Subject: Heater for our control cabinets

We build outdoor and unheated-hall control cabinets. On cold nights, condensation and frost damage the relays and drives inside. We want a compact fan heater with its own thermostat that warms and mixes the air in the cabinet. We need 20,000 a year. It is a mid-priced product: it has to be affordable in every cabinet, but a failure costs us a site visit.

It clips to a 35 x 7.5 mm top-hat rail (EN 60715) with 1 mm lips, without tools, and comes off with a screwdriver. Warm air leaves at the top. It may take up 110 mm of rail, 185 mm of height and 145 mm of depth, including anything behind the rail's face. Please keep it under 1.3 kg.

The supply is 230 V, 50/60 Hz, behind a 10 A slow fuse, with up to 1.5 kA of fault current. There is no earth wire at that spot, so it must be Class II. Wires up to 2.5 mm² with ferrules come from the duct below, and we need to loop the neutral on to the next device. The fitter must be able to connect it with the housing closed.

With 20 °C air we need at least 400 W, and the outgoing air should be no more than 65 K warmer than the incoming air, because cables run above it. The cabinet can be anywhere from -40 to +60 °C.

The switching temperature must be adjustable from 5 to 50 °C with a screwdriver, and must not shift if someone brushes against it. The gap between switching off and on again should stay within 10 K. We want to see from the door when the thermostat is calling for heat.

Protection is IP20, with no opening of 12.5 mm or more. If the airflow is blocked or stops, the heater must protect itself and recover without a visit.

## Design

**What the cabinet asks of the heater**

I aim at 475 W, which leaves margin over 400 W. The current is 475 / 230 = 2.1 A. To stay within 65 K, the air must flow at 475 / (1.2 × 1005 × 65) = 0.0061 m³/s, or 22 m³/h. The cases that size the parts are stopped air, a cold start at -40 °C, and the weight hanging in front of the rail.

**Decisions**

1. **The heat source limits itself.** A resistance wire is cheaper, but with blocked air it goes on giving 475 W. I use PTC tiles, whose resistance climbs steeply near 190 °C. Nine tiles of 53 W give 477 W. A disc cut-out pressed on the fins opens the heater branch at 145 °C and resets by itself. It is a 16 A type, because cold tiles draw an estimated 11 A for a few seconds, a tenth more than a 10 A one is rated for.

2. **Fan and core stand in line, with the fan on the cold side.** Side by side, an 80 mm fan and a 70 mm core need 150 mm, and the rail space is 110. With the fan after the core, at a 50 °C setting and a 55 K rise, its bearings would run in 105 °C air. So air enters at the bottom, passes the fan at y 55 to 93 mm from the outlet end, then the fins at y 14.5 to 39.5. The thermostat and terminals sit in the cool inlet air.

3. **The core is insulated and clamps itself.** Three aluminium tubes each hold three tiles between nickel electrodes. The stack is 2.5 + 2 × 0.4 + 2 × 0.15 = 3.6 mm thick, including three turns of polyimide film. The film keeps tubes and fins dead, and stands 8 mm past each tube end. Each tube is crimped on its stack, so no clamp screws are needed. The 44 aluminium fins, 70 × 25 × 0.3 at 1.5 pitch, grip the tubes with bent tongues. I estimate 0.34 K/W from tile to air, so 475 W puts the tiles at 20 + 475 × 0.34 = 181 °C, just under their limit.

4. **Only hot-running plastic touches the core.** Two identical PPS-GF40 brackets hold the tube ends, screw to the fan and close the bypass in front of and behind the fins. The grille and its duct are PPS-GF40 too.

5. **A snap-action bimetal sets the temperature.** A sensor with a relay would need a board and its own supply, and a 10 K band does not call for one. A plain bimetal creeps open at about 0.06 mm/K, so the contacts would part by only 0.06 mm in the first kelvin and arc. A magnet in the blade, facing a steel pole screw, holds until the blade tears free and opens 0.6 mm.

6. **The dial is a fine screw.** It turns 300° on an M5 × 0.8 spindle, which moves 0.8 × 300 / 360 = 0.67 mm and loads the blade's spring. A coil spring of about 10 N takes up thread play and holds the setting by friction. The dial sits under a funnel in the cover, out of reach of a passing sleeve.

7. **Fixed hooks carry the weight; the latch only locks.** At 1.15 kg, with the fan's axis 58.5 mm in front of the rail, the pull on the upper lip is 11.3 × 58.5 / 35 = 19 N, shared by three fixed hooks. A sliding latch takes the lower lip. Its spring (1.33 N/mm) pushes with 14 N at rest and 18 N at the full 3.2 mm stroke. A screwdriver in the latch's eye draws it back.

8. **The housing is all plastic.** A sheet-metal case would need an earth or a second insulation. The base is PA6-GF30 V0, for stiff hooks. The cover is PC V0. They meet 32 mm from the rail's face. Everything that is wired is fixed to the base, so the cover lifts off without carrying a wire.

9. **The terminals face the duct below.** There are three poles: L, N1 and N2 for looping on. N1 and N2 share one brass block, as two pillars would pass the looped current through 0.75 mm² inner leads. Each pole has a screw for the outer wire, and L and N1 have one more for the inner lead. The outer screws are reached through the closed cover. The entries are 5.5 mm and the bores 3.2 mm.

10. **Wires must suit the fuse, not just the load.** The heating leads are 0.75 mm² silicone, at 2.1 / 0.75 = 2.8 A/mm². That covers the load only. Whether they, and the 0.5 mm² leads of fan and lamp, bear what the fuse lets through at 1.5 kA has to be worked out before release. Channels in the fan guard keep them off the impeller. The fan and the lamp are fed after the thermostat but before the cut-out, so the fan can go on cooling after a trip.

**How each family is made at 20,000 a year**

- Housing, latch, terminal body, thermostat case, fan guard, dial, lens: injection moulded. This asks for draft, even walls, and windows under the hooks so that they need no slides.
- Brackets, grille, tile frames: the same, in a hot tool for PPS.
- Fins, electrodes, bus bars, clip, blade, blade spring, contact arm: stamped from strip, with bend radii to suit the temper.
- Tubes: extruded 0.7 mm open, sawn, then crimped.
- Terminals: sawn from bar, drilled and tapped. Spindle and silver contacts: cold headed.
- Latch spring and dial spring: coiled from stainless wire. Insulating sleeves: film wound on the stack.
- Bought: fan, tiles, cut-out, lamp, magnet, screws, rivets, wire, ferrules, crimp caps and cable ties.

**Putting it together**

1. Slide the latch and its spring under the base. Screw in the terminal block, whose two legs become the latch's stops.
2. Build each tile stack, wrap it, slide on the tube, crimp and flash-test.
3. Stand the three tubes in the lower bracket, push on the fins and weld the bus bars.
4. Add the cut-out with its clip, the upper bracket, fan, guard and grille.
5. Build and calibrate the thermostat, press on the dial, and screw it to the guard's shelf.
6. Wire and test the unit on the bench.
7. Drop it into the base, drive four screws from behind, and clamp its two ferrules.
8. Set the lens, snap on the cover and drive two screws.

**Check against the brief**

- Warm air leaving at the top: met, as the heater hangs with its outlet end up.
- Rail 35 x 7.5: met. The recess is 35.3 mm and the hooks reach 5.5 mm behind the rail's face.
- On without tools, off with a screwdriver: met. The lip pushes the latch back on its ramp, and the full stroke draws it 0.7 mm clear of the recess.
- Size: met, at 100 × 165 × 128 mm over slats and hooks; the latch adds 3 mm to the height while it is drawn back.
- Mass under 1.3 kg: met by estimate. The pieces add up to about 1.15 kg, 0.44 of it the metal fan.
- At least 400 W at 20 °C: to be tested; 475 W estimated.
- Air rise within 65 K: to be tested. I estimate 26 m³/h through the core, about half the fan's free flow, and so 55 K.
- 5 to 50 °C setting, 10 K band: to be tested. I estimate 1 to 58 °C and 5 to 8 K.
- Setting by screwdriver, safe from a brush: met by the slotted, sunken dial.
- IP20: met. The widest air slot is 10.3 mm.
- Class II: designed for, to be tested.
- 1.5 kA behind the 10 A fuse: not shown. The inner leads have to be checked against what the fuse lets through, and then tested.
- 2.5 mm² wires, looped neutral, connection with the housing closed: met. The looped current passes from N1 to N2 in the brass and stays out of the inner 0.75 mm² leads, so these don't depend on the next device's fuse.
- -40 to +60 °C: to be tested.
- 50/60 Hz: not shown. The tiles work on either, but the fan has to be specified for both.
- Life without site visits: not shown. The thermostat's contacts need an endurance test at the 11 A inrush, and the fan's maker must state its bearing life in 60 °C air.
- Self-protection and recovery: to be tested with a stalled fan.
- Signal for heat demand: met by the lamp.
- Middle price: not costed.

Weak spots I accept:

- The lamp stays lit after the cut-out trips, because it shows demand and not heat.
- Cold air raises the power. At -40 °C the limit is (190 + 40) / 0.34 = 680 W, or about 3 A.
- Cold tiles draw an estimated 11 A for a few seconds, through a 10 A fuse. The slow fuse bears that, and so does the 16 A cut-out; its fit in the clip and its price have to be checked.
- The lead welds, the crimps and the channels' grip need pull tests.
- The cover may show slight sink where its side walls meet the terminal ledge.

design.py (build123d, millimetres) builds the pieces and their assembly, and ends with product, the parts list, where each made piece names the folder of its shop programs. Its other words: bodies: what moves as one, the first standing still; joins: how the copies of a body hold; joints: a tree, each at 0 in the pose drawn; after: joints that move first; holds_by: the pair that keeps a setting, or hand, or load; stops: copies that meet at the end of a range; springs: their two ends; order: each copy with the way it comes from, and how far; show: about six seconds of the product at work; stands: false if it is held, hung or bolted down; mounted: what a wall, door or bench holds; set: formed after fitting; along: threaded on before the wire is fixed; flexes: a piece that bends as the hinge; bends: pressed aside as the other moves; yearly: how many are made in a year; spec: the ratings, loads, sizes and flows of such a product; tools: tool points with their payload; harnesses: wires and cables with their ends, holds and runs, cut to length. Part 1 of 2:

FILE: design.py
"""PTC fan heater for enclosures, 230 V, 475 W. It lies on its back; the air runs toward -y."""
from math import cos, radians, sin, tan

from build123d import *


# Housing. y counts from the outlet end, z from the back of the base.
WIDTH, LENGTH, SEAM, CROWN, ARCH_R = 100, 160, 32, 122.5, 160
WALL, EDGE_R, INNER_R, PLAY = 2.5, 1.2, 0.7, 0.2
WALL_R, THIN_WALL_R = 1.2, 1  # inside corners of the 2.5 and the 2 mm walls
SEAM_GROOVE, SEAM_GROOVE_H, BLEND_R = 0.3, 0.6, 0.5
DRAFT, WALL_DRAFT, BASE_DRAFT, SHUT_OFF = 0.5, 1, 2, 3
LIP, LIP_H = 1.1, 2
WINDOW_W, SILL, LINTEL, NOTCH_W, NOTCH_Y = 74, 7, 112, 18, 4
LEDGE, BROW_Y, BROW_Z, SLOPE = 35, 127.5, 109.5, 18
RIBS, RIB_PITCH, RIB_T, RIB_Y, RIB_Z, RIB_FOOT, BAR_Y = 10, 10.5, 2, 136, 108.5, 36.5, 130.5
BAR_BACK = 123.5
LABEL_W, LABEL_Y, LABEL_H = 40, 147, 0.7
DIAL_X, LAMP_X, DIAL_Y, LAMP_HOLE = 19.5, -27, 107, 8
FUNNEL_D, FUNNEL_Z, FUNNEL_LAND, FUNNEL_ANGLE = 18, 115.5, 1.5, 30
CLEAR, PILOT, PILOT_L, BOSS_D = 3.4, 2.55, 10.3, 7  # for 2.9 tapping screws in glass-filled plastics
COVER_SCREWS = [(-31.5, 151.5), (31.5, 151.5)]
SNAP_X, SNAP_Y, SNAP_Z, TONGUE, EYE, BARB = 43, 12, 17, (6.8, 1.6), 3.5, 0.8
POST, POST_WINDOW, FAN_RIB_T, SEAT_D, SEAT_BORE = (3.2, 5), (5.4, 3.4), 1.7, 11, 7
PILLAR_D, PILLAR_BORE, PILLAR_FLOOR, ENTRY_D = 8.2, 4.5, 19, 5.5  # an entry passes the collar of a 2.5 mm2 ferrule

# Foot for the top-hat rail EN 60715, 35 x 7.5
RAIL_Y, RECESS, RAIL_SLOT, REACH, FOOT = 72, 35.3, 1.2, 2.7, 5.5
RAIL_TOP, RAIL_LOW = RAIL_Y - RECESS / 2, RAIL_Y + RECESS / 2
HOOK_XS, HOOK_W, HOOK_T, HOOK_TIP, HOOK_LAND, HOOK_FLARE = (-30, 0, 30), 16, 2.5, 3, 1.1, 0.8
LATCH_W, LATCH_T, LATCH_GAP, STROKE, PRY_EYE, PRY_Y = 22, 2, 0.1, 3.2, (16, 3), 155
NOSE_L, NOSE_LAND, NOSE_TIP, WEDGE, BOLT_Y, BOLT_Z = 2.5, 0.5, 1.5, 22, 93, 4.5
GUIDE_YS, GUIDE_L, GUIDE_GAP, BAYONET = (102, 130), 10, 0.15, 12
GUIDE_T, GUIDE_H, LATCH_RIB_T, LATCH_RIB_X, LATCH_RIB_Y, KEEL_W, GROOVE = 3.5, 4.7, 2.6, 6.6, 131, 7.2, 4.1
SPRING_Y, SPRING_D, SPRING_WIRE, SPRING_L, SPRING_FREE = 97, 3.8, 0.6, 24, 34.5
SPRING_Z, SPRING_POST, SPRING_POST_H = -LATCH_GAP - GROOVE / 2, (3.4, 4), 3.6
LATCH_Z = -LATCH_GAP - LATCH_T

# Grille and duct
SLATS, SLAT_PITCH, SLAT, TOP_SLAT, PROUD, SLAT_BACK = 9, 11.9, (73, 3), 110, 5, 0.5
MULLION_W, MULLION_Y, RIM = 2.6, 4, 1.5
DUCT, DUCT_FLOOR, DUCT_Y = (72, 100.5), 8.5, 6.7
DUCT_Z = DUCT_FLOOR + DUCT[1] / 2

# Heating core
CORE_Y, AXIS_Z, TUBE_XS = 27, 58.5, (-16.5, 0, 16.5)
FINS, FIN_PITCH, FIN, FIN_T = 44, 1.5, (25, 70), 0.3
JAW_L, JAW_H, JAW_GAP, FIN_HOLE, FIN_STOP = 16, 1.58, 6.36, (19.4, 8), 5.4
TUBE, TUBE_L, FOLD_R = (6.4, 19), 79, 0.7
GAPE, OPEN_FOLD = (0.7, 0.4), 2.3  # of the tube before its crimp
TILES, TILE, TILE_PITCH = 3, (20, 12, 2.5), 21.8
FRAME_T, FRAME_PEG_X, PEG_D, PEG_H, PLUG_L = 2.2, 34.5, 1.8, 3.1, 6
ELECTRODE, TAB_W, TAB_END = (74, 14.4, 0.4), 2.8, 49.5
FILM, SLEEVE, SLEEVE_L = 0.15, (3.6, 15.6), 95
BUS_T, BUS_W, BUS_Y, BUS_EYE_X, FORK_W, FORK_GAP, WELD_GAP = 0.4, 3, 2.2, 28, 2.6, 0.5, 1
BRACKET_Z, BRACKET_Y, BRACKET_T, COLLAR, TUBE_PLAY, SLEEVE_PLAY = 38, 9, 2, (9.6, 22), 0.1, 0.5
BEVEL, BEVEL_H, BAFFLE_Y = 5, 3.5, 41.7
CORE_SCREWS, LEAD_X, LEAD_Y = [(-16, 48.5), (16, 48.5)], 8, 49.5
CAP_D, CAP_H, CASE, CASE_R = 16, 4, (14.5, 12), 5  # half-inch disc cut-out
CLIP_T, CLIP_W, CLIP_EYE_W, CLIP_TIP_W, CLIP_KNEE, CLIP_BEND, CLIP_R = 0.8, 11, 21, 7, 16, 4, 4
FAN_Y, FAN_SIZE, FAN_DEPTH, FAN_PITCH, FAN_BORE, HUB_D = 55, 80, 38, 71.5, 76, 40  # 80 mm fan
LUG_W, LUG_L, LUG_PILOT, FAN_FLANGE = 7.5, 12.8, 3.1, 4
FAN_BACK, COLLAR_H, FIN_Z = FAN_Y + FAN_DEPTH, SLEEVE_L / 2 + WELD_GAP - BRACKET_Z, FIN_STOP - BRACKET_Z
FIN_BACK, TAB_Y, TAB_X = CORE_Y + FIN[0] / 2, (ELECTRODE[1] - TAB_W) / 2, (TILE[2] + ELECTRODE[2]) / 2
CLIP_Y, BUS_Z = FIN_BACK + CAP_H, AXIS_Z - BRACKET_Z - COLLAR_H - BUS_T
TRAY_H, TRAY_RIM_R = AXIS_Z - BRACKET_Z - DUCT_FLOOR - PLAY, WALL_R - PLAY
CORE_SEAT = DUCT_FLOOR - (CORE_SCREWS[0][1] - DUCT_Y) * tan(radians(DRAFT))
TILE_XS = [(k - (TILES - 1) / 2) * TILE_PITCH for k in range(TILES)]
FAN_HOLES = [(i * FAN_PITCH / 2, AXIS_Z + k * FAN_PITCH / 2) for i in (-1, 1) for k in (-1, 1)]

# Fan guard, with the thermostat's shelf and a channel for the leads at each side
GUARD_W, GUARD_T, RINGS, RING_PITCH, RING_W, SPOKE_W = 91, 2, 5, 6, 1.6, 2.4
SHELF_W, SHELF_T, SHELF_Z, GUSSET_Z = 81, 2.5, 86, 62
CHANNEL_W, CHANNEL_DEPTH, CHANNEL_R, CHANNEL_ZS = 2, 7.5, 0.9, (36, 72)
GUARD_SCREWS = [(side * 24, FAN_BACK + LUG_W / 2) for side in (-1, 1)]
GUARD_Y = FAN_BACK + GUARD_T
CHANNEL_X, CHANNEL_Y = (SHELF_W + CHANNEL_W) / 2, GUARD_Y + CHANNEL_DEPTH

# Pillar terminals L, N1, N2 for 2.5 mm2, EN 60998
POLE_PITCH, SCREW_YS, TOWER_D = 10, (143.5, 151.5), 7
TERMINAL, TERMINAL_Z, WIRE_BORE, WIRE_Z = (7, 14, 8), 15, 3.2, 17.8
BLOCK_YS, BLOCK_T, MOUTH_D, EAR_X = (137.5, 156.6), 1.8, 5.4, 21
TERMINAL_SCREW_L, FERRULE_L, FERRULE_DS = 8, 8, (1.5, 2)  # ferrules DIN 46228-4: 0.75 mm2 inside, 1.5 mm2 on the supply
STEP_W, STEP_Y, STEP_Z, STOP_Y, STOP_L = 32, 138, 9.5, 146, 8
POLE_XS, TERMINAL_Y, BLOCK_Z = (POLE_PITCH, 0, -POLE_PITCH), sum(SCREW_YS) / 2, TERMINAL_Z - PLAY - BLOCK_T
TERMINAL_SCREWS = [(x, SCREW_YS[0]) for x in POLE_XS[:2]] + [(x, SCREW_YS[1]) for x in POLE_XS]  # N2 takes no inner lead
NEUTRAL_X, NEUTRAL_W = -POLE_PITCH / 2, POLE_PITCH + TERMINAL[0]
BARRIER_T, BORE_FLOOR = POLE_PITCH - TERMINAL[0] - 2 * PLAY, WIRE_Z - WIRE_BORE / 2
STOPS = [(side * POLE_PITCH / 2, STOP_Y) for side in (-1, 1)]

# Thermostat. x and y count from the dial's axis.
DIAL_D, DIAL_Z, DIAL_H, DIAL_SLOT, TURN, MARKS = 17.2, 115.5, 9.5, (5, 1.6), 300, 12
DIAL_HUB_D, DIAL_HUB_H, SCALE_R, TICK, DOT_R, MARK_DEPTH = 8, 1.2, 6.4, (2.2, 0.7), 0.5, 0.3
STOP_RS, STOP_H, STOP_ARC, SETTING = (7.1, 9.8), 3.4, (360 - TURN) / 2, 80
CARRIER, CARRIER_AT, CARRIER_Z, CARRIER_T, APRON = (90, 24), (-DIAL_X, 3.5), 99, 2, 5.5
CARRIER_SCREWS, VENT, VENT_XS, VENT_OUT = [(-31, 10.3), (6, 10.3)], (1.6, 10), range(-38, -12, 4), (26, 7)
SPINDLE_D, SPINDLE_PITCH, SPINDLE_L, TIP_D, TIP_L, TIP_R, THREAD_END, KNURL_L = 5, 0.8, 18, 2.6, 2, 1.2, 12.6, 5  # M5
NUT_D, NUT_H, NUT_DROP, DIAL_TOP_T = 9, 7, 1.5, 2
COIL_D, COIL_WIRE, COIL_FREE = 12, 1, 17
BLADE_Z, BLADE_T, BLADE_W, BLADE_TIP_W, BLADE_END, LAP, BLADE_BEND_X, BLADE_FREE = 94.5, 0.6, 12, 8, -57, 6, -8, 4.5
LEAF_T, LEAF_WINDOW_D, LEAF_WINDOW, LEAF_BEND_X, LEAF_FREE, LEAF_PRELOAD = 0.5, 6.5, (7, 0), 12, 4.5, 0.2
ROOT_X, HEEL_W, RIVET_D, RIVET_X, RIVET_Y = 20, 6, 1.6, -1, 3.5
LEAF_SCREW, LEAF_PEGS, LEAF_EYE = (ROOT_X, 0), [(ROOT_X, -3.8), (ROOT_X, 10.4)], (ROOT_X, 6.2)
CONTACT_AT, CONTACT_D, CONTACT_H, TAIL_D, TAIL_H, CONTACT_GAP, THROW = (-54, -2), 3.5, 1, 3, 0.6, 0.6, 0.62
MAGNET_AT, MAGNET_D, MAGNET_H, MAGNET_HOLE, AIR_GAP = (-53, 3), 4, 2, 4.1, 0.5  # beside the contact, where the blade's curl leaves its gap alone
STOP_SCREW, POLE_SCREW = (3, 4), (4, 4)  # thread and length
ARM_T, ARM_XS, ARM_Y, SIDE_Y = 2, (-61.5, -40), 9.3, 13
ARM_SCREW, ARM_PEGS, ARM_EYE = (-48.5, ARM_Y), [(-54, ARM_Y), (-43, ARM_Y)], (-58.3, ARM_Y)
LENS_D, LENS_Z, LENS_H, FLANGE_D, FLANGE_T, LAMP_D, LAMP_Z = 7.6, 110, 9.6, 10.5, 1.3, 6, 103
LEAF_Z, ARM_Z, MAGNET_Z = BLADE_Z + LEAF_T, BLADE_Z - BLADE_T - 2 * CONTACT_H, BLADE_Z - (BLADE_T + MAGNET_H) / 2
SPINDLE_Z, COIL_L = LEAF_Z - LEAF_PRELOAD, DIAL_Z - DIAL_TOP_T - CARRIER_Z - CARRIER_T
RIVETS = [(RIVET_X, -RIVET_Y), (RIVET_X, RIVET_Y)]
CORNER_R, EYE_D = 0.5, 2  # of stamped pieces
CUT = Mode.SUBTRACT

# Silicone leads, 0.75 mm2 for the heating current and 0.5 mm2 on fan and lamp, and what holds them
LEAD_D, THIN_D, THROAT, LEAD_IN = 2.2, 1.9, 1.6, 15
SLOT_Y, CLEAT, CLEAT_X, CLEAT_Y, CLEAT_Z = 51.5, (7, 2), 26, 46, 12  # on the lower bracket
TRUNK_D, TRUNK_Z, CROSS_L, CROSS_Z = 5, 10, 12, 17  # between the guard's feet
CATCH_L, CATCH_T, CATCH_WINDOW, CATCH_ZS, GRIP_ZS, GRIP_X = 4, 1.3, (3.1, 6), (57, 43), (62, 38), -4.5  # the channels grip beside their catches
FINGER_X, FINGER_W, FINGER_Z, TIE_Y, TIE_GROOVE, SPLICE_Y = 33, 5, 8.8, 113, (3, 1), 127  # beside the driver's way to the shelf
LAMP_HEADING, LAMP_LEAD_ZS = 215, (104.3, 106.5)


def run(height, angle):
    return height * tan(radians(angle))


def grown(size, by):
    return size[0] + 2 * by, size[1] + 2 * by


def pair(x, y):
    return [(-x, y), (x, y)]


def mirrored(half):
    return half + [(x, -y) for x, y in reversed(half)]


def pad(size, start, end, at=((0, 0),), draft=0, r=0, root=0, axis="z", mode=Mode.ADD):
    """Bosses or pockets along z or y, narrowing by their draft from start to end. size: a diameter, two sides or a sketch; root: the fillet round the foot."""
    with BuildPart() as one:
        with BuildSketch():
            if isinstance(size, Sketch):
                add(size)
            elif isinstance(size, tuple):
                RectangleRounded(*size, r) if r else Rectangle(*size)
            else:
                Circle(size / 2)
        extrude(amount=abs(end - start), taper=draft)
        if root:
            Box(LENGTH, LENGTH, WALL, align=(Align.CENTER, Align.CENTER, Align.MAX))
            fillet(one.faces().filter_by(Plane.XY).sort_by(Axis.Z)[1].inner_wires().edges(), root)
            split(bisect_by=Plane.XY)
    way = end - start
    planes = [Plane((u, v, start), (1, 0, 0), (0, 0, way)) if axis == "z" else Plane((u, start, v), (1, 0, 0), (0, way, 0)) for u, v in at]
    add([plane * one.part for plane in planes], mode=mode)


def across(profile, width, xs=(0,), mode=Mode.ADD):
    """A (y, z) profile, extruded to a width about each x."""
    with BuildSketch(*[Plane.YZ.offset(x - width / 2) for x in xs]) as section:
        Polygon(*profile, align=None)
    extrude(section.sketch, width, dir=(1, 0, 0), mode=mode)


def blank(outline, thickness):
    with BuildSketch() as flat:
        Polygon(*outline, align=None)
        fillet(flat.vertices(), CORNER_R)
    extrude(flat.sketch, thickness, dir=(0, 0, 1))


def turned(profile, at=(0, 0), mode=Mode.ADD):
    """An (r, z) profile, revolved about an upright axis."""
    with BuildSketch(Plane((*at, 0), (1, 0, 0), (0, -1, 0))) as section:
        Polygon(*profile, align=None)
    revolve(section.sketch.faces(), Axis((*at, 0), (0, 0, 1)), mode=mode)


def keyhole(d, length):
    """A round seat for leads, which are pressed in one by one through a flared throat along y."""
    mouth = THROAT / 2 + run(length - d / 2, LEAD_IN)
    with BuildSketch(mode=Mode.PRIVATE) as seat:
        Circle(d / 2)
        Polygon((0, 0), (THROAT / 2, 0), (THROAT / 2, d / 2), (mouth, length), (0, length), align=None)
        mirror(about=Plane.YZ)
    return seat.sketch


def arched(inset, inlet_end):
    """The cover's form, inset from its outside, with the given profile at the inlet end."""
    half, lean = WIDTH / 2 - inset, run(CROWN + 1 - SEAM, WALL_DRAFT)
    brow = [(BROW_Y - inset - run(CROWN + 1 - BROW_Z, SLOPE), CROWN + 1), (BROW_Y - inset, BROW_Z)]
    with BuildPart() as form:
        with BuildSketch(Plane.XZ):
            Polygon((-half, SEAM), (half, SEAM), (half - lean, CROWN + 1), (lean - half, CROWN + 1), align=None)
            with Locations((0, CROWN - ARCH_R)):
                Circle(ARCH_R - inset, mode=Mode.INTERSECT)
        extrude(amount=LENGTH, dir=(0, 1, 0))
        across([(inset, SEAM), (inset + lean, CROWN + 1), *brow, *inlet_end], 2 * WIDTH, mode=Mode.INTERSECT)
    return form.part


def cover_room():
    with BuildPart() as room:
        add(arched(WALL, [(BROW_Y - WALL, SEAM)]))
        across([(0, SEAM), (BAR_BACK + run(CROWN - SEAM, DRAFT), SEAM), (BAR_BACK, CROWN), (0, CROWN)], WIDTH, mode=Mode.INTERSECT)
    return room.part


def make_cover():
    dial, middle, collar = (DIAL_X, DIAL_Y), [(0, LENGTH / 2)], LENS_Z + FLANGE_T + 0.5
    throat, flare, rim = FUNNEL_D / 2, run(CROWN - FUNNEL_Z, FUNNEL_ANGLE), FUNNEL_Z - FUNNEL_LAND
    with BuildPart() as room:
        add(cover_room())
        fillet([edge for edge in room.edges() if edge.center().Z > (SEAM + 1 if edge.center().Y < DIAL_Y else BROW_Z)], WALL_R)
        turned([(0, rim), (throat + 1.6, rim), (throat + flare + 2.2, CROWN), (0, CROWN)], dial, mode=CUT)
        fillet(room.edges(Select.NEW), WALL_R)
        pad(FLANGE_D + 0.5, CROWN, collar, [(LAMP_X, DIAL_Y)], DRAFT, mode=CUT)  # holds the lens down
        fillet(room.edges(Select.NEW), INNER_R)
        web = grown((2 * TONGUE[0], TONGUE[1]), run(CROWN - SEAM, DRAFT))
        pad(web, CROWN, SEAM, pair(SNAP_X + TONGUE[0] / 2, SNAP_Y), DRAFT, mode=CUT)  # webs beside the duct
        fillet(room.edges(Select.NEW), INNER_R)
    with BuildPart() as cover:
        add(arched(0, [(RIB_Y, RIB_Z), (LENGTH - run(RIB_FOOT - SEAM, WALL_DRAFT), RIB_FOOT), (LENGTH, SEAM)]))
        fillet([edge for edge in cover.edges() if edge.bounding_box().max.Z > LINTEL or round(edge.center().Y) == RIB_Y], EDGE_R)
        add(room.part, mode=CUT)
        # Lip and snap tongues
        pad(grown((WIDTH, LENGTH), LIP - WALL), SEAM, SEAM - LIP_H, middle)
        pad(grown((WIDTH, LENGTH), -WALL), SEAM, SEAM - LIP_H, middle, mode=CUT)
        pad(TONGUE, SEAM, SNAP_Z - WALL, pair(SNAP_X, SNAP_Y), DRAFT)
        pad((EYE, EYE), SNAP_Y - 1, SNAP_Y + 1, pair(SNAP_X, SNAP_Z + EYE / 2), axis="y", mode=CUT)
        # Outlet window
        pad((WINDOW_W, LINTEL), 0, NOTCH_Y, [(0, LINTEL / 2)], r=1, axis="y", mode=CUT)
        # Inlet slots; the outer two follow the side walls
        side, mouth = WIDTH / 2 - RIB_T, BROW_Z + 0.8
        with BuildSketch(mode=Mode.PRIVATE) as slots:
            top = side - run(mouth - LEDGE, WALL_DRAFT)
            Polygon((-side, LEDGE), (side, LEDGE), (top, mouth), (-top, mouth), align=None)
            with GridLocations(RIB_PITCH, 0, RIBS - 2, 1):
                Rectangle(RIB_T, 2 * CROWN, mode=CUT)
            fillet([foot for foot in slots.vertices().group_by(Axis.Y)[0] if abs(foot.X) > LABEL_W / 2], THIN_WALL_R)  # roots of the long ribs
        pad(slots.sketch, LENGTH, BAR_BACK - 1, draft=DRAFT, axis="y", mode=CUT)
        pad((4 * RIB_PITCH, CROWN), LENGTH, BAR_Y, [(0, LEDGE + CROWN / 2)], DRAFT, axis="y", mode=CUT)
        fillet(cover.edges().filter_by_position(Axis.Y, BAR_Y - 0.1, BAR_Y + 0.1).filter_by(lambda edge: edge.length > LEDGE), BLEND_R)
        pad((LABEL_W, 2 * LABEL_H), BAR_BACK + 1, LABEL_Y, [(0, LEDGE)], DRAFT, axis="y")
        # Funnel with its index notch, lamp hole, terminal and screw holes
        turned([(0, rim), (throat, rim), (throat, FUNNEL_Z), (throat + flare, CROWN), (0, CROWN)], dial, mode=CUT)
        with BuildSketch(Plane.XY.offset(FUNNEL_Z + 2)):
            with Locations((DIAL_X, DIAL_Y - throat - 1)):
                RegularPolygon(1.3, 3, rotation=-90)
        extrude(amount=3, mode=CUT)
        pad(LAMP_HOLE + PLAY, collar, CROWN, [(LAMP_X, DIAL_Y)], DRAFT, mode=CUT)
        pad(TOWER_D, SEAM, RIB_FOOT, [(x, SCREW_YS[1]) for x in POLE_XS], WALL_DRAFT, mode=CUT)
        pad(CLEAR + 0.3, SEAM, RIB_FOOT, COVER_SCREWS, WALL_DRAFT, mode=CUT)
        for rim, radius in zip(cover.faces().sort_by(SortBy.AREA)[-1].inner_wires().sort_by(SortBy.LENGTH), (BLEND_R, EDGE_R)):
            fillet(rim.edges(), radius)
    return cover.part


def hook_windows(mode=Mode.ADD):
    """The slots behind the rail hooks and latch guides, open through the floor. The hooks flare, so that the lip enters tilted."""
    guides = [p for y in GUIDE_YS for p in pair(LATCH_W / 2 + GUIDE_GAP - (WALL + 1) / 2, y)]
    for size, depth, at in (((HOOK_W + 1, REACH + 1), RAIL_SLOT, [(x, RAIL_TOP + (REACH + 1) / 2) for x in HOOK_XS]),
                            ((WALL + 1, GUIDE_L + 1), GUIDE_GAP - LATCH_Z, guides)):
        pad(grown(size, run(WALL + depth, SHUT_OFF)), WALL, -depth, at, SHUT_OFF, mode=mode)
    tip = RAIL_TOP + REACH
    across([(RAIL_TOP + HOOK_LAND, -RAIL_SLOT), (tip, -RAIL_SLOT - HOOK_FLARE), (tip + 1, -RAIL_SLOT)], HOOK_W + 1, HOOK_XS, mode)


def snap_windows(mode=Mode.ADD):
    """The rooms under the two barbs; a screwdriver frees the cover through them."""
    pad(POST_WINDOW, 0, SNAP_Z + 0.3, pair(SNAP_X, SNAP_Y + 0.1), SHUT_OFF, mode=mode)


def wire_entries(mode=Mode.ADD):
    pad(ENTRY_D, LENGTH, LENGTH - WALL - 1, [(x, WIRE_Z) for x in POLE_XS], SHUT_OFF, axis="y", mode=mode)


def make_base():
    middle, inside = [(0, LENGTH / 2)], grown((WIDTH, LENGTH), -WALL)
    with BuildPart() as base:
        pad((WIDTH, LENGTH), SEAM, 0, middle, BASE_DRAFT)
        fillet([edge for edge in base.edges() if 0 < round(edge.center().Z) < SEAM], EDGE_R)
        pad((2 * WIDTH, 2 * LENGTH), SEAM, SEAM - SEAM_GROOVE_H, middle, mode=CUT)  # groove along the seam
        pad(grown((WIDTH, LENGTH), -SEAM_GROOVE), SEAM, SEAM - SEAM_GROOVE_H, middle, r=EDGE_R)
        pad(inside, SEAM, WALL, middle, BASE_DRAFT, mode=CUT)
        fillet([edge for edge in base.edges(Select.LAST) if edge.center().Z < SEAM - 1], INNER_R)
        pad(grown(inside, LIP + PLAY), SEAM, SEAM - LIP_H - 2 * PLAY, middle, mode=CUT)  # rebate
        # Outlet window, and the notch under it
        pad((NOTCH_W + 2 * WALL, 2 * WALL), WALL, DUCT_FLOOR - WALL - PLAY, [(0, NOTCH_Y)], DRAFT)
        pad((WINDOW_W, SEAM), 0, NOTCH_Y, [(0, SILL + SEAM / 2)], axis="y", mode=CUT)
        pad((NOTCH_W, 2 * SILL), 0, NOTCH_Y, axis="y", mode=CUT)
        # Barbed posts for the cover
        tip = SNAP_Y + TONGUE[1] / 2 - BARB
        pad(POST, WALL, SNAP_Z + EYE - 0.3, pair(SNAP_X, tip + POST[1] / 2 - PLAY), DRAFT)
        across([(tip - 0.4, SNAP_Z), (tip + 1.1, SNAP_Z + EYE), (tip - 0.4, SNAP_Z + EYE)], EYE, (-SNAP_X, SNAP_X), CUT)
        snap_windows(CUT)
        # Seats of the core and the guard, and ribs on which the fan lies
        pad(SEAT_D, WALL, CORE_SEAT - WALL, CORE_SCREWS + GUARD_SCREWS, BASE_DRAFT)
        pad(SEAT_BORE, 0, WALL, CORE_SCREWS + GUARD_SCREWS, BASE_DRAFT, mode=CUT)
        pad(CLEAR + 0.6, WALL, SILL, CORE_SCREWS, WALL_DRAFT, mode=CUT)
        pad(CLEAR - PLAY, WALL, SILL, GUARD_SCREWS, WALL_DRAFT, mode=CUT)  # these two set the dial under its funnel
        pad((FAN_RIB_T, FAN_DEPTH - 1), WALL, AXIS_Z - FAN_SIZE / 2, pair(FAN_PITCH / 2 - 1, FAN_Y + FAN_DEPTH / 2), DRAFT)
        # Bosses for the cover screws, cored from the back
        pad(PILLAR_D, WALL, SEAM, COVER_SCREWS, WALL_DRAFT)
        pad((WALL, 5), WALL, SEAM - 3, [(x, y + 4.5) for x, y in COVER_SCREWS], DRAFT)
        pad(PILLAR_BORE, 0, PILLAR_FLOOR, COVER_SCREWS, WALL_DRAFT, mode=CUT)
        pad(PILOT, SEAM, PILLAR_FLOOR + 2, COVER_SCREWS, DRAFT, mode=CUT)
        # Step that leaves room at the latch's eye, seats of the terminal block, wire entries
        step = LENGTH - STEP_Y
        pad((STEP_W + 2 * WALL, step), WALL, STEP_Z, [(0, STEP_Y + step / 2 - WALL)], BASE_DRAFT)
        pad((STEP_W, step), 0, STEP_Z - WALL, [(0, STEP_Y + step / 2)], BASE_DRAFT, mode=CUT)
        pad((2, TERMINAL[1] - 2), STEP_Z, BLOCK_Z, [(x, TERMINAL_Y) for x in POLE_XS], DRAFT)
        pad(BOSS_D, WALL, BLOCK_Z, pair(EAR_X, TERMINAL_Y), DRAFT)
        pad(PILOT, BLOCK_Z, WALL, pair(EAR_X, TERMINAL_Y), DRAFT, mode=CUT)
        pad(grown((BARRIER_T, STOP_L), 0.1), STEP_Z, 0, STOPS, mode=CUT)
        wire_entries(CUT)
        # Rail hooks with their lead-in, shoulders, latch guides, spring post
        pad((HOOK_W, HOOK_T + REACH), 0, -FOOT, [(x, RAIL_TOP + (REACH - HOOK_T) / 2) for x in HOOK_XS], DRAFT)
        pad((HOOK_W, HOOK_T), 0, PLAY - RAIL_SLOT, pair(HOOK_XS[-1], RAIL_LOW + HOOK_T / 2), DRAFT)
        across([(RAIL_TOP - 0.5, -FOOT), (RAIL_TOP + REACH, -HOOK_TIP), (RAIL_TOP + REACH, -FOOT)], WIDTH, mode=CUT)
        pad((WALL + GUIDE_T, GUIDE_L), 0, -GUIDE_H, [p for y in GUIDE_YS for p in pair((LATCH_W + GUIDE_T - WALL) / 2 + GUIDE_GAP, y)], DRAFT)
        hook_windows(CUT)
        pad(SPRING_POST, 0, -SPRING_POST_H, [(0, SPRING_Y + SPRING_L + SPRING_POST[1] / 2)])
    return base.part


def latch_hollows(mode=Mode.ADD):
    """The spring's groove, and the eye, wide enough for a screwdriver that passes between the supply wires."""
    start, end = SPRING_Y - PLAY, PRY_Y - 4.5
    pad((GROOVE + 0.3, end - start), -LATCH_GAP, -LATCH_GAP - GROOVE, [(0, (start + end) / 2)], SHUT_OFF, mode=mode)
    pad((GROOVE, WALL), -LATCH_GAP, LATCH_Z - 0.8, [(0, BOLT_Y + 0.5)], SHUT_OFF, mode=mode)  # cores the keel
    pad(PRY_EYE, 0, -FOOT, [(0, PRY_Y)], SHUT_OFF, mode=mode)


def make_rail_latch():
    nose, keel, heel, wings = RAIL_LOW - NOSE_L, LATCH_GAP - FOOT, BOLT_Y - 1, 2 * HOOK_XS[-1] + HOOK_W
    wedge = nose + NOSE_LAND, nose + NOSE_LAND + run(RAIL_SLOT - LATCH_GAP, 90 - WEDGE)
    with BuildPart() as latch:
        # Keel, ribs and the eye's frame; they slope away behind the bolt
        pad((KEEL_W, LENGTH - heel), LATCH_Z, keel, [(0, (LENGTH + heel) / 2)], WALL_DRAFT)
        pad((LATCH_RIB_T, LATCH_RIB_Y - heel), LATCH_Z, keel, pair(LATCH_RIB_X, (LATCH_RIB_Y + heel) / 2), WALL_DRAFT)
        pad((LATCH_W, 2 * (LENGTH - PRY_Y)), LATCH_Z, keel, [(0, PRY_Y)], WALL_DRAFT)
        across([(nose, -BOLT_Z), (BOLT_Y, -BOLT_Z), (SPRING_Y, keel), (nose, keel)], WIDTH, mode=CUT)
        # Bolt with its ramp
        pad((wings, BOLT_Y - nose), -RAIL_SLOT, LATCH_Z, [(0, (BOLT_Y + nose) / 2)])
        pad((wings, BOLT_Y - nose), LATCH_Z, -BOLT_Z, [(0, (BOLT_Y + nose) / 2)], WALL_DRAFT)
        # Plate. Its wedge clamps the rail's lip to the base before the latch reaches its stop.
        across([(wedge[0], -RAIL_SLOT), (wedge[1], -LATCH_GAP), (LENGTH, -LATCH_GAP), (LENGTH, LATCH_Z), (wedge[1], LATCH_Z)], LATCH_W)
        across([(nose, -NOSE_TIP), (RAIL_LOW, -BOLT_Z), (nose, -BOLT_Z)], WIDTH, mode=CUT)
        latch_hollows(CUT)
        pad((2 * WALL + 0.4, GUIDE_L + 1), 0, LATCH_Z, [p for y in GUIDE_YS for p in pair(LATCH_W / 2, y + BAYONET)], r=0.5, mode=CUT)  # gates for the guides
        pad((BARRIER_T, STOP_L + STROKE - PLAY), 0, LATCH_Z, [(x, y - STROKE / 2) for x, y in STOPS], mode=CUT)
    return latch.part


def hollow(outer, wall, length):
    with BuildPart() as cylinder:
        pad(outer, 0, length)
        pad(outer - 2 * wall, 0, length, mode=CUT)
    return cylinder.part


def make_latch_spring():
    return hollow(SPRING_D, SPRING_WIRE, SPRING_L)


def duct_notches(mode=Mode.ADD):
    """Notches in the duct's rear edge for the fan lugs and the core screws."""
    pad((9, LUG_W + 3), FAN_Y, FAN_Y - LUG_L - PLAY, FAN_HOLES, SHUT_OFF, axis="y", mode=mode)
    at = [(x, CORE_SEAT - 1) for x, _ in CORE_SCREWS]
    pad((CLEAR + 1, 6), FAN_Y, CORE_SCREWS[0][1] - 2, at, SHUT_OFF, axis="y", mode=mode)


def make_grille():
    middle, span = [(0, DUCT_Z)], (SLATS - 1) * SLAT_PITCH
    rear, top, bottom = grown(DUCT, run(FAN_Y - DUCT_Y, DRAFT)), TOP_SLAT + SLAT[1] / 2, SILL + 0.3
    with BuildPart() as grille:
        pad(grown(rear, WALL), FAN_Y, DUCT_Y - WALL, middle, DRAFT, axis="y")
        pad((SLAT[0], top - bottom), DUCT_Y, SLAT_BACK, [(0, (top + bottom) / 2)], DRAFT, axis="y")
        fillet(grille.edges(Select.NEW).filter_by(lambda edge: edge.length > FAN_Y), WALL_R)
        pad(grown(rear, WALL), FAN_Y, 0, middle, DRAFT, r=WALL, axis="y", mode=Mode.INTERSECT)  # rounds the duct's outside corners
        pad(rear, FAN_Y, DUCT_Y, middle, DRAFT, axis="y", mode=CUT)
        fillet(grille.edges(Select.LAST).filter_by_position(Axis.Y, 0, FAN_Y - 1), WALL_R)
        pad((SLAT[0] - 2 * RIM, DUCT[1] - 1), DUCT_Y + WALL_R, SLAT_BACK, middle, DRAFT, axis="y", mode=CUT)
        pad(SLAT, SLAT_BACK, -PROUD, [(0, TOP_SLAT - k * SLAT_PITCH) for k in range(SLATS)], WALL_DRAFT, axis="y")
        pad((MULLION_W, span + WALL), SLAT_BACK, MULLION_Y, [(0, TOP_SLAT - span / 2)], WALL_DRAFT, axis="y")
        duct_notches(CUT)
    return grille.part


def tray_end(mode=Mode.ADD):
    """The room over the bracket's plate, behind the sloped ends of its side walls."""
    across([(FIN_BACK, BRACKET_T), (LENGTH, BRACKET_T), (LENGTH, SEAM), (FIN_BACK - run(SEAM, SHUT_OFF), SEAM)], 2 * WIDTH, mode=mode)


def lug_pilots(mode=Mode.ADD):
    pad(LUG_PILOT, FAN_Y, FAN_Y - LUG_L + BRACKET_T, pair(FAN_PITCH / 2, FAN_PITCH / 2 - BRACKET_Z), DRAFT, axis="y", mode=mode)


def make_core_bracket():
    width, depth = DUCT[0] - 2 * PLAY, FAN_Y - BRACKET_Y
    middle, tubes, lug_z = (FAN_Y + BRACKET_Y) / 2, [(x, CORE_Y) for x in TUBE_XS], FAN_PITCH / 2 - BRACKET_Z
    lugs, seat = pair(FAN_PITCH / 2, FAN_Y - LUG_L / 2), AXIS_Z - BRACKET_Z - CORE_SEAT
    with BuildPart() as bracket:
        # Tray for the bus bars, open toward the fan; its rim follows the duct's round corners
        pad((width, depth), TRAY_H, 0, [(0, middle)], DRAFT)
        across([(BRACKET_Y, 0), (BRACKET_Y + BEVEL, 0), (BRACKET_Y, BEVEL_H)], width, mode=CUT)
        fillet([edge for edge in bracket.edges() if edge.center().Z < TRAY_H - 1 and edge.center().Y < FAN_Y - 1], THIN_WALL_R + BRACKET_T)
        offset(amount=-BRACKET_T, openings=[bracket.faces().sort_by(axis)[-1] for axis in (Axis.Y, Axis.Z)])
        fillet(bracket.edges().group_by(Axis.Z)[-1].sort_by(Axis.Y)[0], TRAY_RIM_R)
        tray_end(CUT)
        # Fan lugs, the baffle between them that stops air passing over the last fin, and ribs that the fins are pressed against
        pad((FAN_PITCH, FAN_Y - FIN_BACK), 0, BRACKET_T, [(0, (FAN_Y + FIN_BACK) / 2)])
        pad((LUG_W, LUG_L), 0, BRACKET_T, lugs)
        pad((LUG_W, LUG_L), 0, lug_z - LUG_W / 2, lugs, DRAFT)
        pad((FAN_PITCH, BRACKET_T), 0, -FIN_STOP, [(0, BAFFLE_Y)], DRAFT)
        fillet([edge for edge in bracket.edges().filter_by_position(Axis.Y, FIN_BACK + 1, FAN_Y)
                if abs(edge.center().X) < FAN_PITCH / 2 - BRACKET_T and edge.center().Z > 1 - FIN_STOP and edge.is_interior], THIN_WALL_R)
        pad((1.5, JAW_L), 0, -FIN_STOP, [((k - 1.5) * TUBE_XS[-1], CORE_Y) for k in range(4)], DRAFT, root=INNER_R)
        lug_pilots(CUT)
        # Screw bosses, tube sockets, clip slot
        pad(BOSS_D, BRACKET_T, seat, CORE_SCREWS, DRAFT, root=THIN_WALL_R)
        pad(PILOT, seat, BRACKET_T, CORE_SCREWS, DRAFT, mode=CUT)
        pad(COLLAR, BRACKET_T, COLLAR_H, tubes, DRAFT, r=2, root=THIN_WALL_R)
        pad(grown(TUBE, TUBE_PLAY), 0, TUBE_L / 2 - BRACKET_Z + PLAY, tubes, r=0.5, mode=CUT)
        pad(grown(SLEEVE, SLEEVE_PLAY), 0, COLLAR_H, tubes, DRAFT, r=THIN_WALL_R, mode=CUT)
        pad((CLIP_TIP_W + 2 * PLAY, 1.2), 0, BRACKET_T, [(0, CLIP_Y + run(BRACKET_Z + BRACKET_T - CLIP_KNEE, CLIP_BEND) + CLIP_T - 0.6)], mode=CUT)
        # Seats for the cut-out's leads, and a cleat for the neutral, which the duct's floor shuts; they keep pull off the welds
        pad(keyhole(LEAD_D, FAN_Y - SLOT_Y), 0, BRACKET_T, pair(LEAD_X, SLOT_Y), mode=CUT)
        pad(CLEAT, BRACKET_T, TRAY_H, [(CLEAT_X, CLEAT_Y)], DRAFT, root=INNER_R)
        pad((CHANNEL_W, 2 * CLEAT[1]), TRAY_H, AXIS_Z - BRACKET_Z - CLEAT_Z - LEAD_D / 2, [(CLEAT_X, CLEAT_Y)], DRAFT, mode=CUT)
        fillet(bracket.edges(Select.LAST).filter_by(Axis.Y), INNER_R)
    return bracket.part


def make_fin():
    root = JAW_GAP / 2 + 2 * FIN_T
    with BuildSketch() as jaws:  # two tongues grip each tube and reach the heel of the next fin's
        with Locations(*pair(root + 1, FIN_PITCH)):
            RectangleRounded(4 * FIN_T + 2, 2 * FIN_PITCH, 2 * FIN_T)
            RectangleRounded(2 * FIN_T + 2, 2 * (FIN_PITCH - FIN_T), FIN_T, mode=CUT)
        Rectangle(2 * root, 2 * JAW_H, mode=Mode.INTERSECT)
    with BuildPart() as fin:
        with BuildSketch():
            RectangleRounded(*FIN, CORNER_R)
            with Locations(*[(0, y) for y in TUBE_XS]):
                Rectangle(*FIN_HOLE, mode=CUT)
                Rectangle(JAW_L, FIN_HOLE[1])
                Rectangle(JAW_L, 2 * root, mode=CUT)
        extrude(amount=FIN_T)
        with BuildSketch(Plane.YZ):
            with Locations(*[(y, 0) for y in TUBE_XS]):
                add(jaws.sketch)
        extrude(amount=JAW_L / 2, both=True)
    return fin.part


def make_tube(crimped=True):
    """It is extruded with a gape both ways, so that the wrapped stack slides in, and then crimped on it."""
    x, y = (0, 0) if crimped else GAPE
    with BuildPart() as tube:
        with BuildSketch():
            RectangleRounded(TUBE[0] + x, TUBE[1] + y, 1)
            with GridLocations(0, TUBE[1] + y, 1, 2):
                Circle(FOLD_R, mode=CUT) if crimped else Ellipse(OPEN_FOLD, FOLD_R, mode=CUT)  # the edges fold in here
            RectangleRounded(SLEEVE[0] + x, SLEEVE[1] + y, CORNER_R, mode=CUT)
        extrude(amount=TUBE_L / 2, both=True)
    return tube.part


def make_sleeve():  # wrapped on the stack; it stands 8 past the tube at each end
    with BuildPart() as sleeve:
        pad(SLEEVE, -SLEEVE_L / 2, SLEEVE_L / 2, r=CORNER_R)
        pad(grown(SLEEVE, -FILM), -SLEEVE_L / 2, SLEEVE_L / 2, r=CORNER_R - FILM, mode=CUT)
    return sleeve.part


def make_tile_frame():  # thinner than the stack, so that the tiles take the crimp
    with BuildPart() as frame:
        Box(SLEEVE_L, SLEEVE[1] - 2 * FILM, FRAME_T)
        pad(grown(TILE, 0.15), -FRAME_T, FRAME_T, [(x, 0) for x in TILE_XS], mode=CUT)
        pad(PEG_D, -PEG_H / 2, PEG_H / 2, pair(FRAME_PEG_X, 0))
        with BuildSketch(Plane.YZ.offset(-SLEEVE_L / 2)):  # plug that shuts the sleeve, clear of the tube
            RectangleRounded(*grown(SLEEVE[::-1], -FILM), CORNER_R - FILM)
        extrude(amount=PLUG_L)
    return frame.part


def make_ptc_tile():
    with BuildPart() as tile:
        Box(*TILE)
    return tile.part


def electrode_outline():
    x, y = ELECTRODE[0] / 2, ELECTRODE[1] / 2
    return [(-x, -y), (x, -y), (x, y - TAB_W), (TAB_END, y - TAB_W), (TAB_END, y), (-x, y)]


def make_electrode():  # a spring strip with a ridge toward the tiles, drawn as the crimp flattens it
    with BuildPart() as electrode:
        blank(electrode_outline(), ELECTRODE[2])
        pad(EYE_D, 0, ELECTRODE[2], pair(FRAME_PEG_X, 0), mode=CUT)
    return electrode.part


def bus_bar_outline():
    half, tip, eye, y = FORK_W / 2, -TAB_W / 2 - PLAY, BUS_EYE_X, BUS_Y
    forks = [p for x in TUBE_XS for p in ((x - half, BUS_Y), (x - half, tip), (x + half, tip), (x + half, BUS_Y))]
    tail = [(eye - BUS_W, y), (eye - BUS_W, y - BUS_W), (eye + BUS_W, y - BUS_W), (eye + BUS_W, y + BUS_W)]
    return forks[1:] + tail + [(TUBE_XS[0] - half, y + BUS_W)]


def make_bus_bar():  # an electrode's tab is welded in each fork
    with BuildPart() as bar:
        blank(bus_bar_outline(), BUS_T)
        pad((FORK_GAP, 2 * BUS_Y), 0, BUS_T, [(x, 0) for x in TUBE_XS], r=0.15, mode=CUT)
        pad(EYE_D, 0, BUS_T, [(BUS_EYE_X, BUS_Y)], mode=CUT)
    return bar.part


def clip_outline():
    shoulder = BRACKET_Z - PLAY
    quarter = [(6, CLIP_EYE_W / 2), (14, CLIP_W / 2), (shoulder, CLIP_W / 2), (shoulder, CLIP_TIP_W / 2), (shoulder + 3, CLIP_TIP_W / 2)]
    return mirrored(quarter[::-1] + [(-x, y) for x, y in quarter])


def make_cut_out_clip():  # presses the cut-out's cap on the fins
    half = [(CLIP_KNEE, 0), (CLIP_KNEE + BRACKET_Z, run(BRACKET_Z, CLIP_BEND))]
    under = [(-x, z) for x, z in reversed(half)] + half
    with BuildPart() as clip:
        blank(clip_outline(), CAP_H)
        with BuildSketch(Plane.XZ) as side:
            Polygon(*under, *[(x, z + CLIP_T) for x, z in reversed(under)], align=None)
            fillet(side.vertices().filter_by_position(Axis.X, -CLIP_KNEE, CLIP_KNEE), CLIP_R)
        extrude(amount=CLIP_EYE_W, both=True, mode=Mode.INTERSECT)
        pad(grown(CASE[::-1], 0.1), 0, CLIP_T, r=CASE_R, mode=CUT)
    return clip.part


def make_cut_out():
    height = LEAD_Y - FIN_BACK - 1
    with BuildPart() as cut_out:
        pad(CAP_D, 0, CAP_H)
        pad(CASE, CAP_H, height, r=CASE_R)
        pad((TAB_W, 7), height, height + 0.5, pair(CASE_R, 0))
    return cut_out.part


def make_fan_frame():  # closed corners, so that the screws clamp through solid metal
    corners = [(x, z - AXIS_Z) for x, z in FAN_HOLES]
    with BuildPart() as frame:
        for y in (0, FAN_DEPTH - FAN_FLANGE):
            pad((FAN_SIZE, FAN_SIZE), y, y + FAN_FLANGE, r=4, axis="y")
        pad(FAN_SIZE - 1, 0, FAN_DEPTH, axis="y")
        pad(FAN_BORE, 0, FAN_DEPTH, axis="y", mode=CUT)
        pad(LUG_W, 0, FAN_DEPTH, corners, axis="y")
        pad(4.3, 0, FAN_DEPTH, corners, axis="y", mode=CUT)
        for size in (HUB_D, (FAN_BORE + 1, 4), (4, FAN_BORE + 1)):
            pad(size, 0, 3, axis="y")
        pad(HUB_D - 6, 3, FAN_DEPTH - 6, axis="y")  # stator
    return frame.part


def make_fan_impeller():
    with BuildPart() as impeller:
        with PolarLocations(FAN_BORE / 2 - 11, 7):
            with Locations(Location((0, 0, FAN_DEPTH / 2), (50, 0, 0))):
                Box(22, 28, 1.2)
        pad(FAN_BORE - 2, 0, FAN_DEPTH, mode=Mode.INTERSECT)
        pad(HUB_D, 4, FAN_DEPTH - 3)
        pad(HUB_D - 5.8, 4, FAN_DEPTH - 5.9, mode=CUT)
    return impeller.part


def guard_pilots(mode=Mode.ADD):
    pad(PILOT, CORE_SEAT - WALL, AXIS_Z - FAN_SIZE / 2 - 1, GUARD_SCREWS, DRAFT, mode=mode)


def tie_grooves(mode=Mode.ADD):
    pad((2 * FINGER_W, TIE_GROOVE[0]), CORE_SEAT - WALL, CORE_SEAT - WALL + TIE_GROOVE[1], pair(FINGER_X, TIE_Y), SHUT_OFF, mode=mode)


def at_catches(size, start, end, **more):
    """A pad at each catch: two on each upright channel, and one, turned, on the cross channel."""
    pad(size, start, end, [p for z in CATCH_ZS for p in pair(CHANNEL_X, z)], axis="y", **more)
    pad(size[::-1], start, end, [(0, CROSS_Z)], axis="y", **more)


def catch_windows():
    at_catches(CATCH_WINDOW, FAN_BACK, CHANNEL_Y - CATCH_T, draft=SHUT_OFF, r=CHANNEL_R, mode=CUT)

def make_fan_guard():
    seat, top, under = CORE_SEAT - WALL, AXIS_Z - FAN_SIZE / 2 + GUARD_T, SHELF_Z - SHELF_T
    edge, (low, high) = DIAL_Y + CARRIER_AT[1] + CARRIER[1] / 2 - CARRIER_T - PLAY, CHANNEL_ZS
    with BuildSketch() as openings:
        Circle(FAN_BORE / 2)
        for k in range(1, RINGS + 1):
            Circle(FAN_BORE / 2 - k * RING_PITCH + RING_W, mode=CUT)
            Circle(FAN_BORE / 2 - k * RING_PITCH)
        for angle in (-45, 45):
            Rectangle(FAN_SIZE, SPOKE_W, rotation=angle, mode=CUT)
        with Locations((0, AXIS_Z - SHELF_Z + SHELF_T / 2)):
            Rectangle(FAN_SIZE, SHELF_T + 2 * WALL_R, mode=CUT)  # the shelf's root
    with BuildPart() as guard:
        pad((GUARD_W, FAN_SIZE), FAN_BACK, GUARD_Y, [(0, AXIS_Z)], r=4, axis="y")
        # Shelf, and channels that grip the leads; their inner walls run out as gussets under it
        pad((SHELF_W, SHELF_Z - low), GUARD_Y, edge, [(0, (SHELF_Z + low) / 2)], DRAFT, axis="y")
        pad((SHELF_W - 2 * GUARD_T, under), GUARD_Y, edge, [(0, under / 2)], -DRAFT, axis="y", mode=CUT)
        inside, outside = guard.edges().filter_by_position(Axis.Y, GUARD_Y + 1, edge - 1).group_by(Axis.Z)[-2:]
        fillet(inside, THIN_WALL_R)
        fillet(outside, THIN_WALL_R + GUARD_T)
        across([(CHANNEL_Y, 0), (CHANNEL_Y, GUSSET_Z), (edge, under - THIN_WALL_R), (edge, 0)], WIDTH, mode=CUT)
        pad((GUARD_T, high - low), GUARD_Y, CHANNEL_Y, pair(CHANNEL_X + (CHANNEL_W + GUARD_T) / 2, (high + low) / 2), DRAFT, axis="y")
        # Feet, and their web with the cross channel and two fingers, to which the splices are tied
        pad((BOSS_D, top), FAN_BACK + GUARD_T, FAN_BACK + LUG_W, [(x, top / 2) for x, _ in GUARD_SCREWS], DRAFT, axis="y")
        pad((2 * (FINGER_X + GUARD_T) + FINGER_W, top), FAN_BACK, GUARD_Y, [(0, top / 2)], axis="y")
        pad((CROSS_L, GUARD_T), GUARD_Y, CHANNEL_Y, [(0, CROSS_Z + k * (CHANNEL_W + GUARD_T) / 2) for k in (-1, 1)], DRAFT, axis="y")
        pad((FINGER_W, FINGER_Z), GUARD_Y, TIE_Y + TIE_GROOVE[0] / 2 + GUARD_T, pair(FINGER_X, FINGER_Z / 2), DRAFT, axis="y")
        # Roots of all that stands on the plate, air openings, screw holes, slots for the thermostat's screws
        fillet(guard.edges().filter_by_position(Axis.Y, GUARD_Y - 0.1, GUARD_Y + 0.1).filter_by(lambda root: root.is_interior), CHANNEL_R)
        pad(openings.sketch, FAN_BACK, GUARD_Y + WALL_R, [(0, AXIS_Z)], axis="y", mode=CUT)
        pad(3.8, FAN_BACK, GUARD_Y, FAN_HOLES, axis="y", mode=CUT)
        for x, y in CARRIER_SCREWS:
            pad((CLEAR - PLAY, BOSS_D), edge, DIAL_Y + y - (CLEAR - PLAY) / 2, [(DIAL_X + x, SHELF_Z)], DRAFT, axis="y", mode=CUT)
        # Catches that shut the leads in the channels, and the seat of the four that come from under the fan
        at_catches((CHANNEL_W + GUARD_T, CATCH_L), CHANNEL_Y, CHANNEL_Y - CATCH_T)
        at_catches((THROAT + 2 * run(CATCH_T, LEAD_IN), CATCH_L + 1), CHANNEL_Y, CHANNEL_Y - CATCH_T, draft=LEAD_IN, mode=CUT)
        catch_windows()
        pad(keyhole(TRUNK_D, TRUNK_Z), FAN_BACK, GUARD_Y, [(0, TRUNK_Z)], axis="y", mode=CUT)
        split(bisect_by=Plane.XY.offset(seat))
        guard_pilots(CUT)
        tie_grooves(CUT)
    return guard.part


def terminal_pockets(mode=Mode.ADD):
    for x, width in ((POLE_PITCH, TERMINAL[0]), (NEUTRAL_X, NEUTRAL_W)):
        at = [(x, TERMINAL_Z + TERMINAL[2] / 2)]
        pad(grown((width, TERMINAL[2]), PLAY + 0.1), BLOCK_YS[0], TERMINAL_Y + TERMINAL[1] / 2 + PLAY, at, DRAFT, axis="y", mode=mode)


def wire_funnels(mode=Mode.ADD):
    pad(MOUTH_D, BLOCK_YS[1], TERMINAL_Y + TERMINAL[1] / 2 + PLAY, [(x, WIRE_Z) for x in POLE_XS], 32, axis="y", mode=mode)


def make_terminal_body():
    roof, towers = TERMINAL_Z + TERMINAL[2] + PLAY + BLOCK_T, TERMINAL_SCREWS
    with BuildPart() as body:
        pad((3 * POLE_PITCH + BARRIER_T, BLOCK_YS[1] - BLOCK_YS[0]), BLOCK_Z, roof, [(0, sum(BLOCK_YS) / 2)], DRAFT)
        pad(TOWER_D, roof, SEAM - PLAY, towers, DRAFT)
        pad(4.9, SEAM, WIRE_Z, towers, DRAFT, mode=CUT)
        # A pocket for each terminal, open at its inner end, and a funnel for each pole; the screws lock the terminals in
        terminal_pockets(CUT)
        wire_funnels(CUT)
        # Ears, and two pointed legs that pass through the base as the latch's stops
        pad((2 * EAR_X + BOSS_D, BOSS_D), BLOCK_Z, BLOCK_Z + BLOCK_T - PLAY, [(0, TERMINAL_Y)], r=3)
        pad(CLEAR, BLOCK_Z, TERMINAL_Z, pair(EAR_X, TERMINAL_Y), mode=CUT)
        pad((BARRIER_T, STOP_L), BLOCK_Z, LATCH_Z - 0.8, STOPS, DRAFT)
        chamfer(body.edges().group_by(Axis.Z)[0], 0.7)
    return body.part


def make_terminal():
    with BuildPart() as terminal:
        pad(TERMINAL[:2], 0, TERMINAL[2])
        pad(WIRE_BORE, -TERMINAL[1] / 2, TERMINAL[1] / 2, [(0, WIRE_Z - TERMINAL_Z)], axis="y", mode=CUT)
        pad(3, TERMINAL[2], WIRE_Z - TERMINAL_Z, [(0, y - TERMINAL_Y) for y in SCREW_YS], mode=CUT)  # M3
    return terminal.part


def make_neutral_terminal():  # N1 and N2 in one block, which carries the looped current
    with BuildPart() as terminal:
        pad((NEUTRAL_W, TERMINAL[1]), 0, TERMINAL[2])
        pad(WIRE_BORE, -TERMINAL[1] / 2, TERMINAL[1] / 2, [(x - NEUTRAL_X, WIRE_Z - TERMINAL_Z) for x in POLE_XS[1:]], axis="y", mode=CUT)
        pad(3, TERMINAL[2], WIRE_Z - TERMINAL_Z, [(x - NEUTRAL_X, y - TERMINAL_Y) for x, y in TERMINAL_SCREWS if x in POLE_XS[1:]], mode=CUT)  # M3
    return terminal.part


def make_terminal_screw():
    with BuildPart() as screw:
        pad(4.5, 0, 2)
        fillet(screw.edges().sort_by(Axis.Z)[-1], 0.5)
        pad((0.8, 5), 2, 1, mode=CUT)
        pad(3, 0, -TERMINAL_SCREW_L)
        fillet(screw.edges().sort_by(Axis.Z)[0], 1.2)  # the round end bears on the ferrule
    return screw.part


def stop_lug(z, arc, root=0):
    inner, outer = STOP_RS
    with BuildSketch(mode=Mode.PRIVATE) as lug:
        Polygon((0, 0), (DIAL_D, 0), (DIAL_D, run(DIAL_D, arc)), align=None)
        Circle(outer, mode=Mode.INTERSECT)
        Circle(inner, mode=CUT)
    pad(lug.sketch, z, z + STOP_H, root=root)
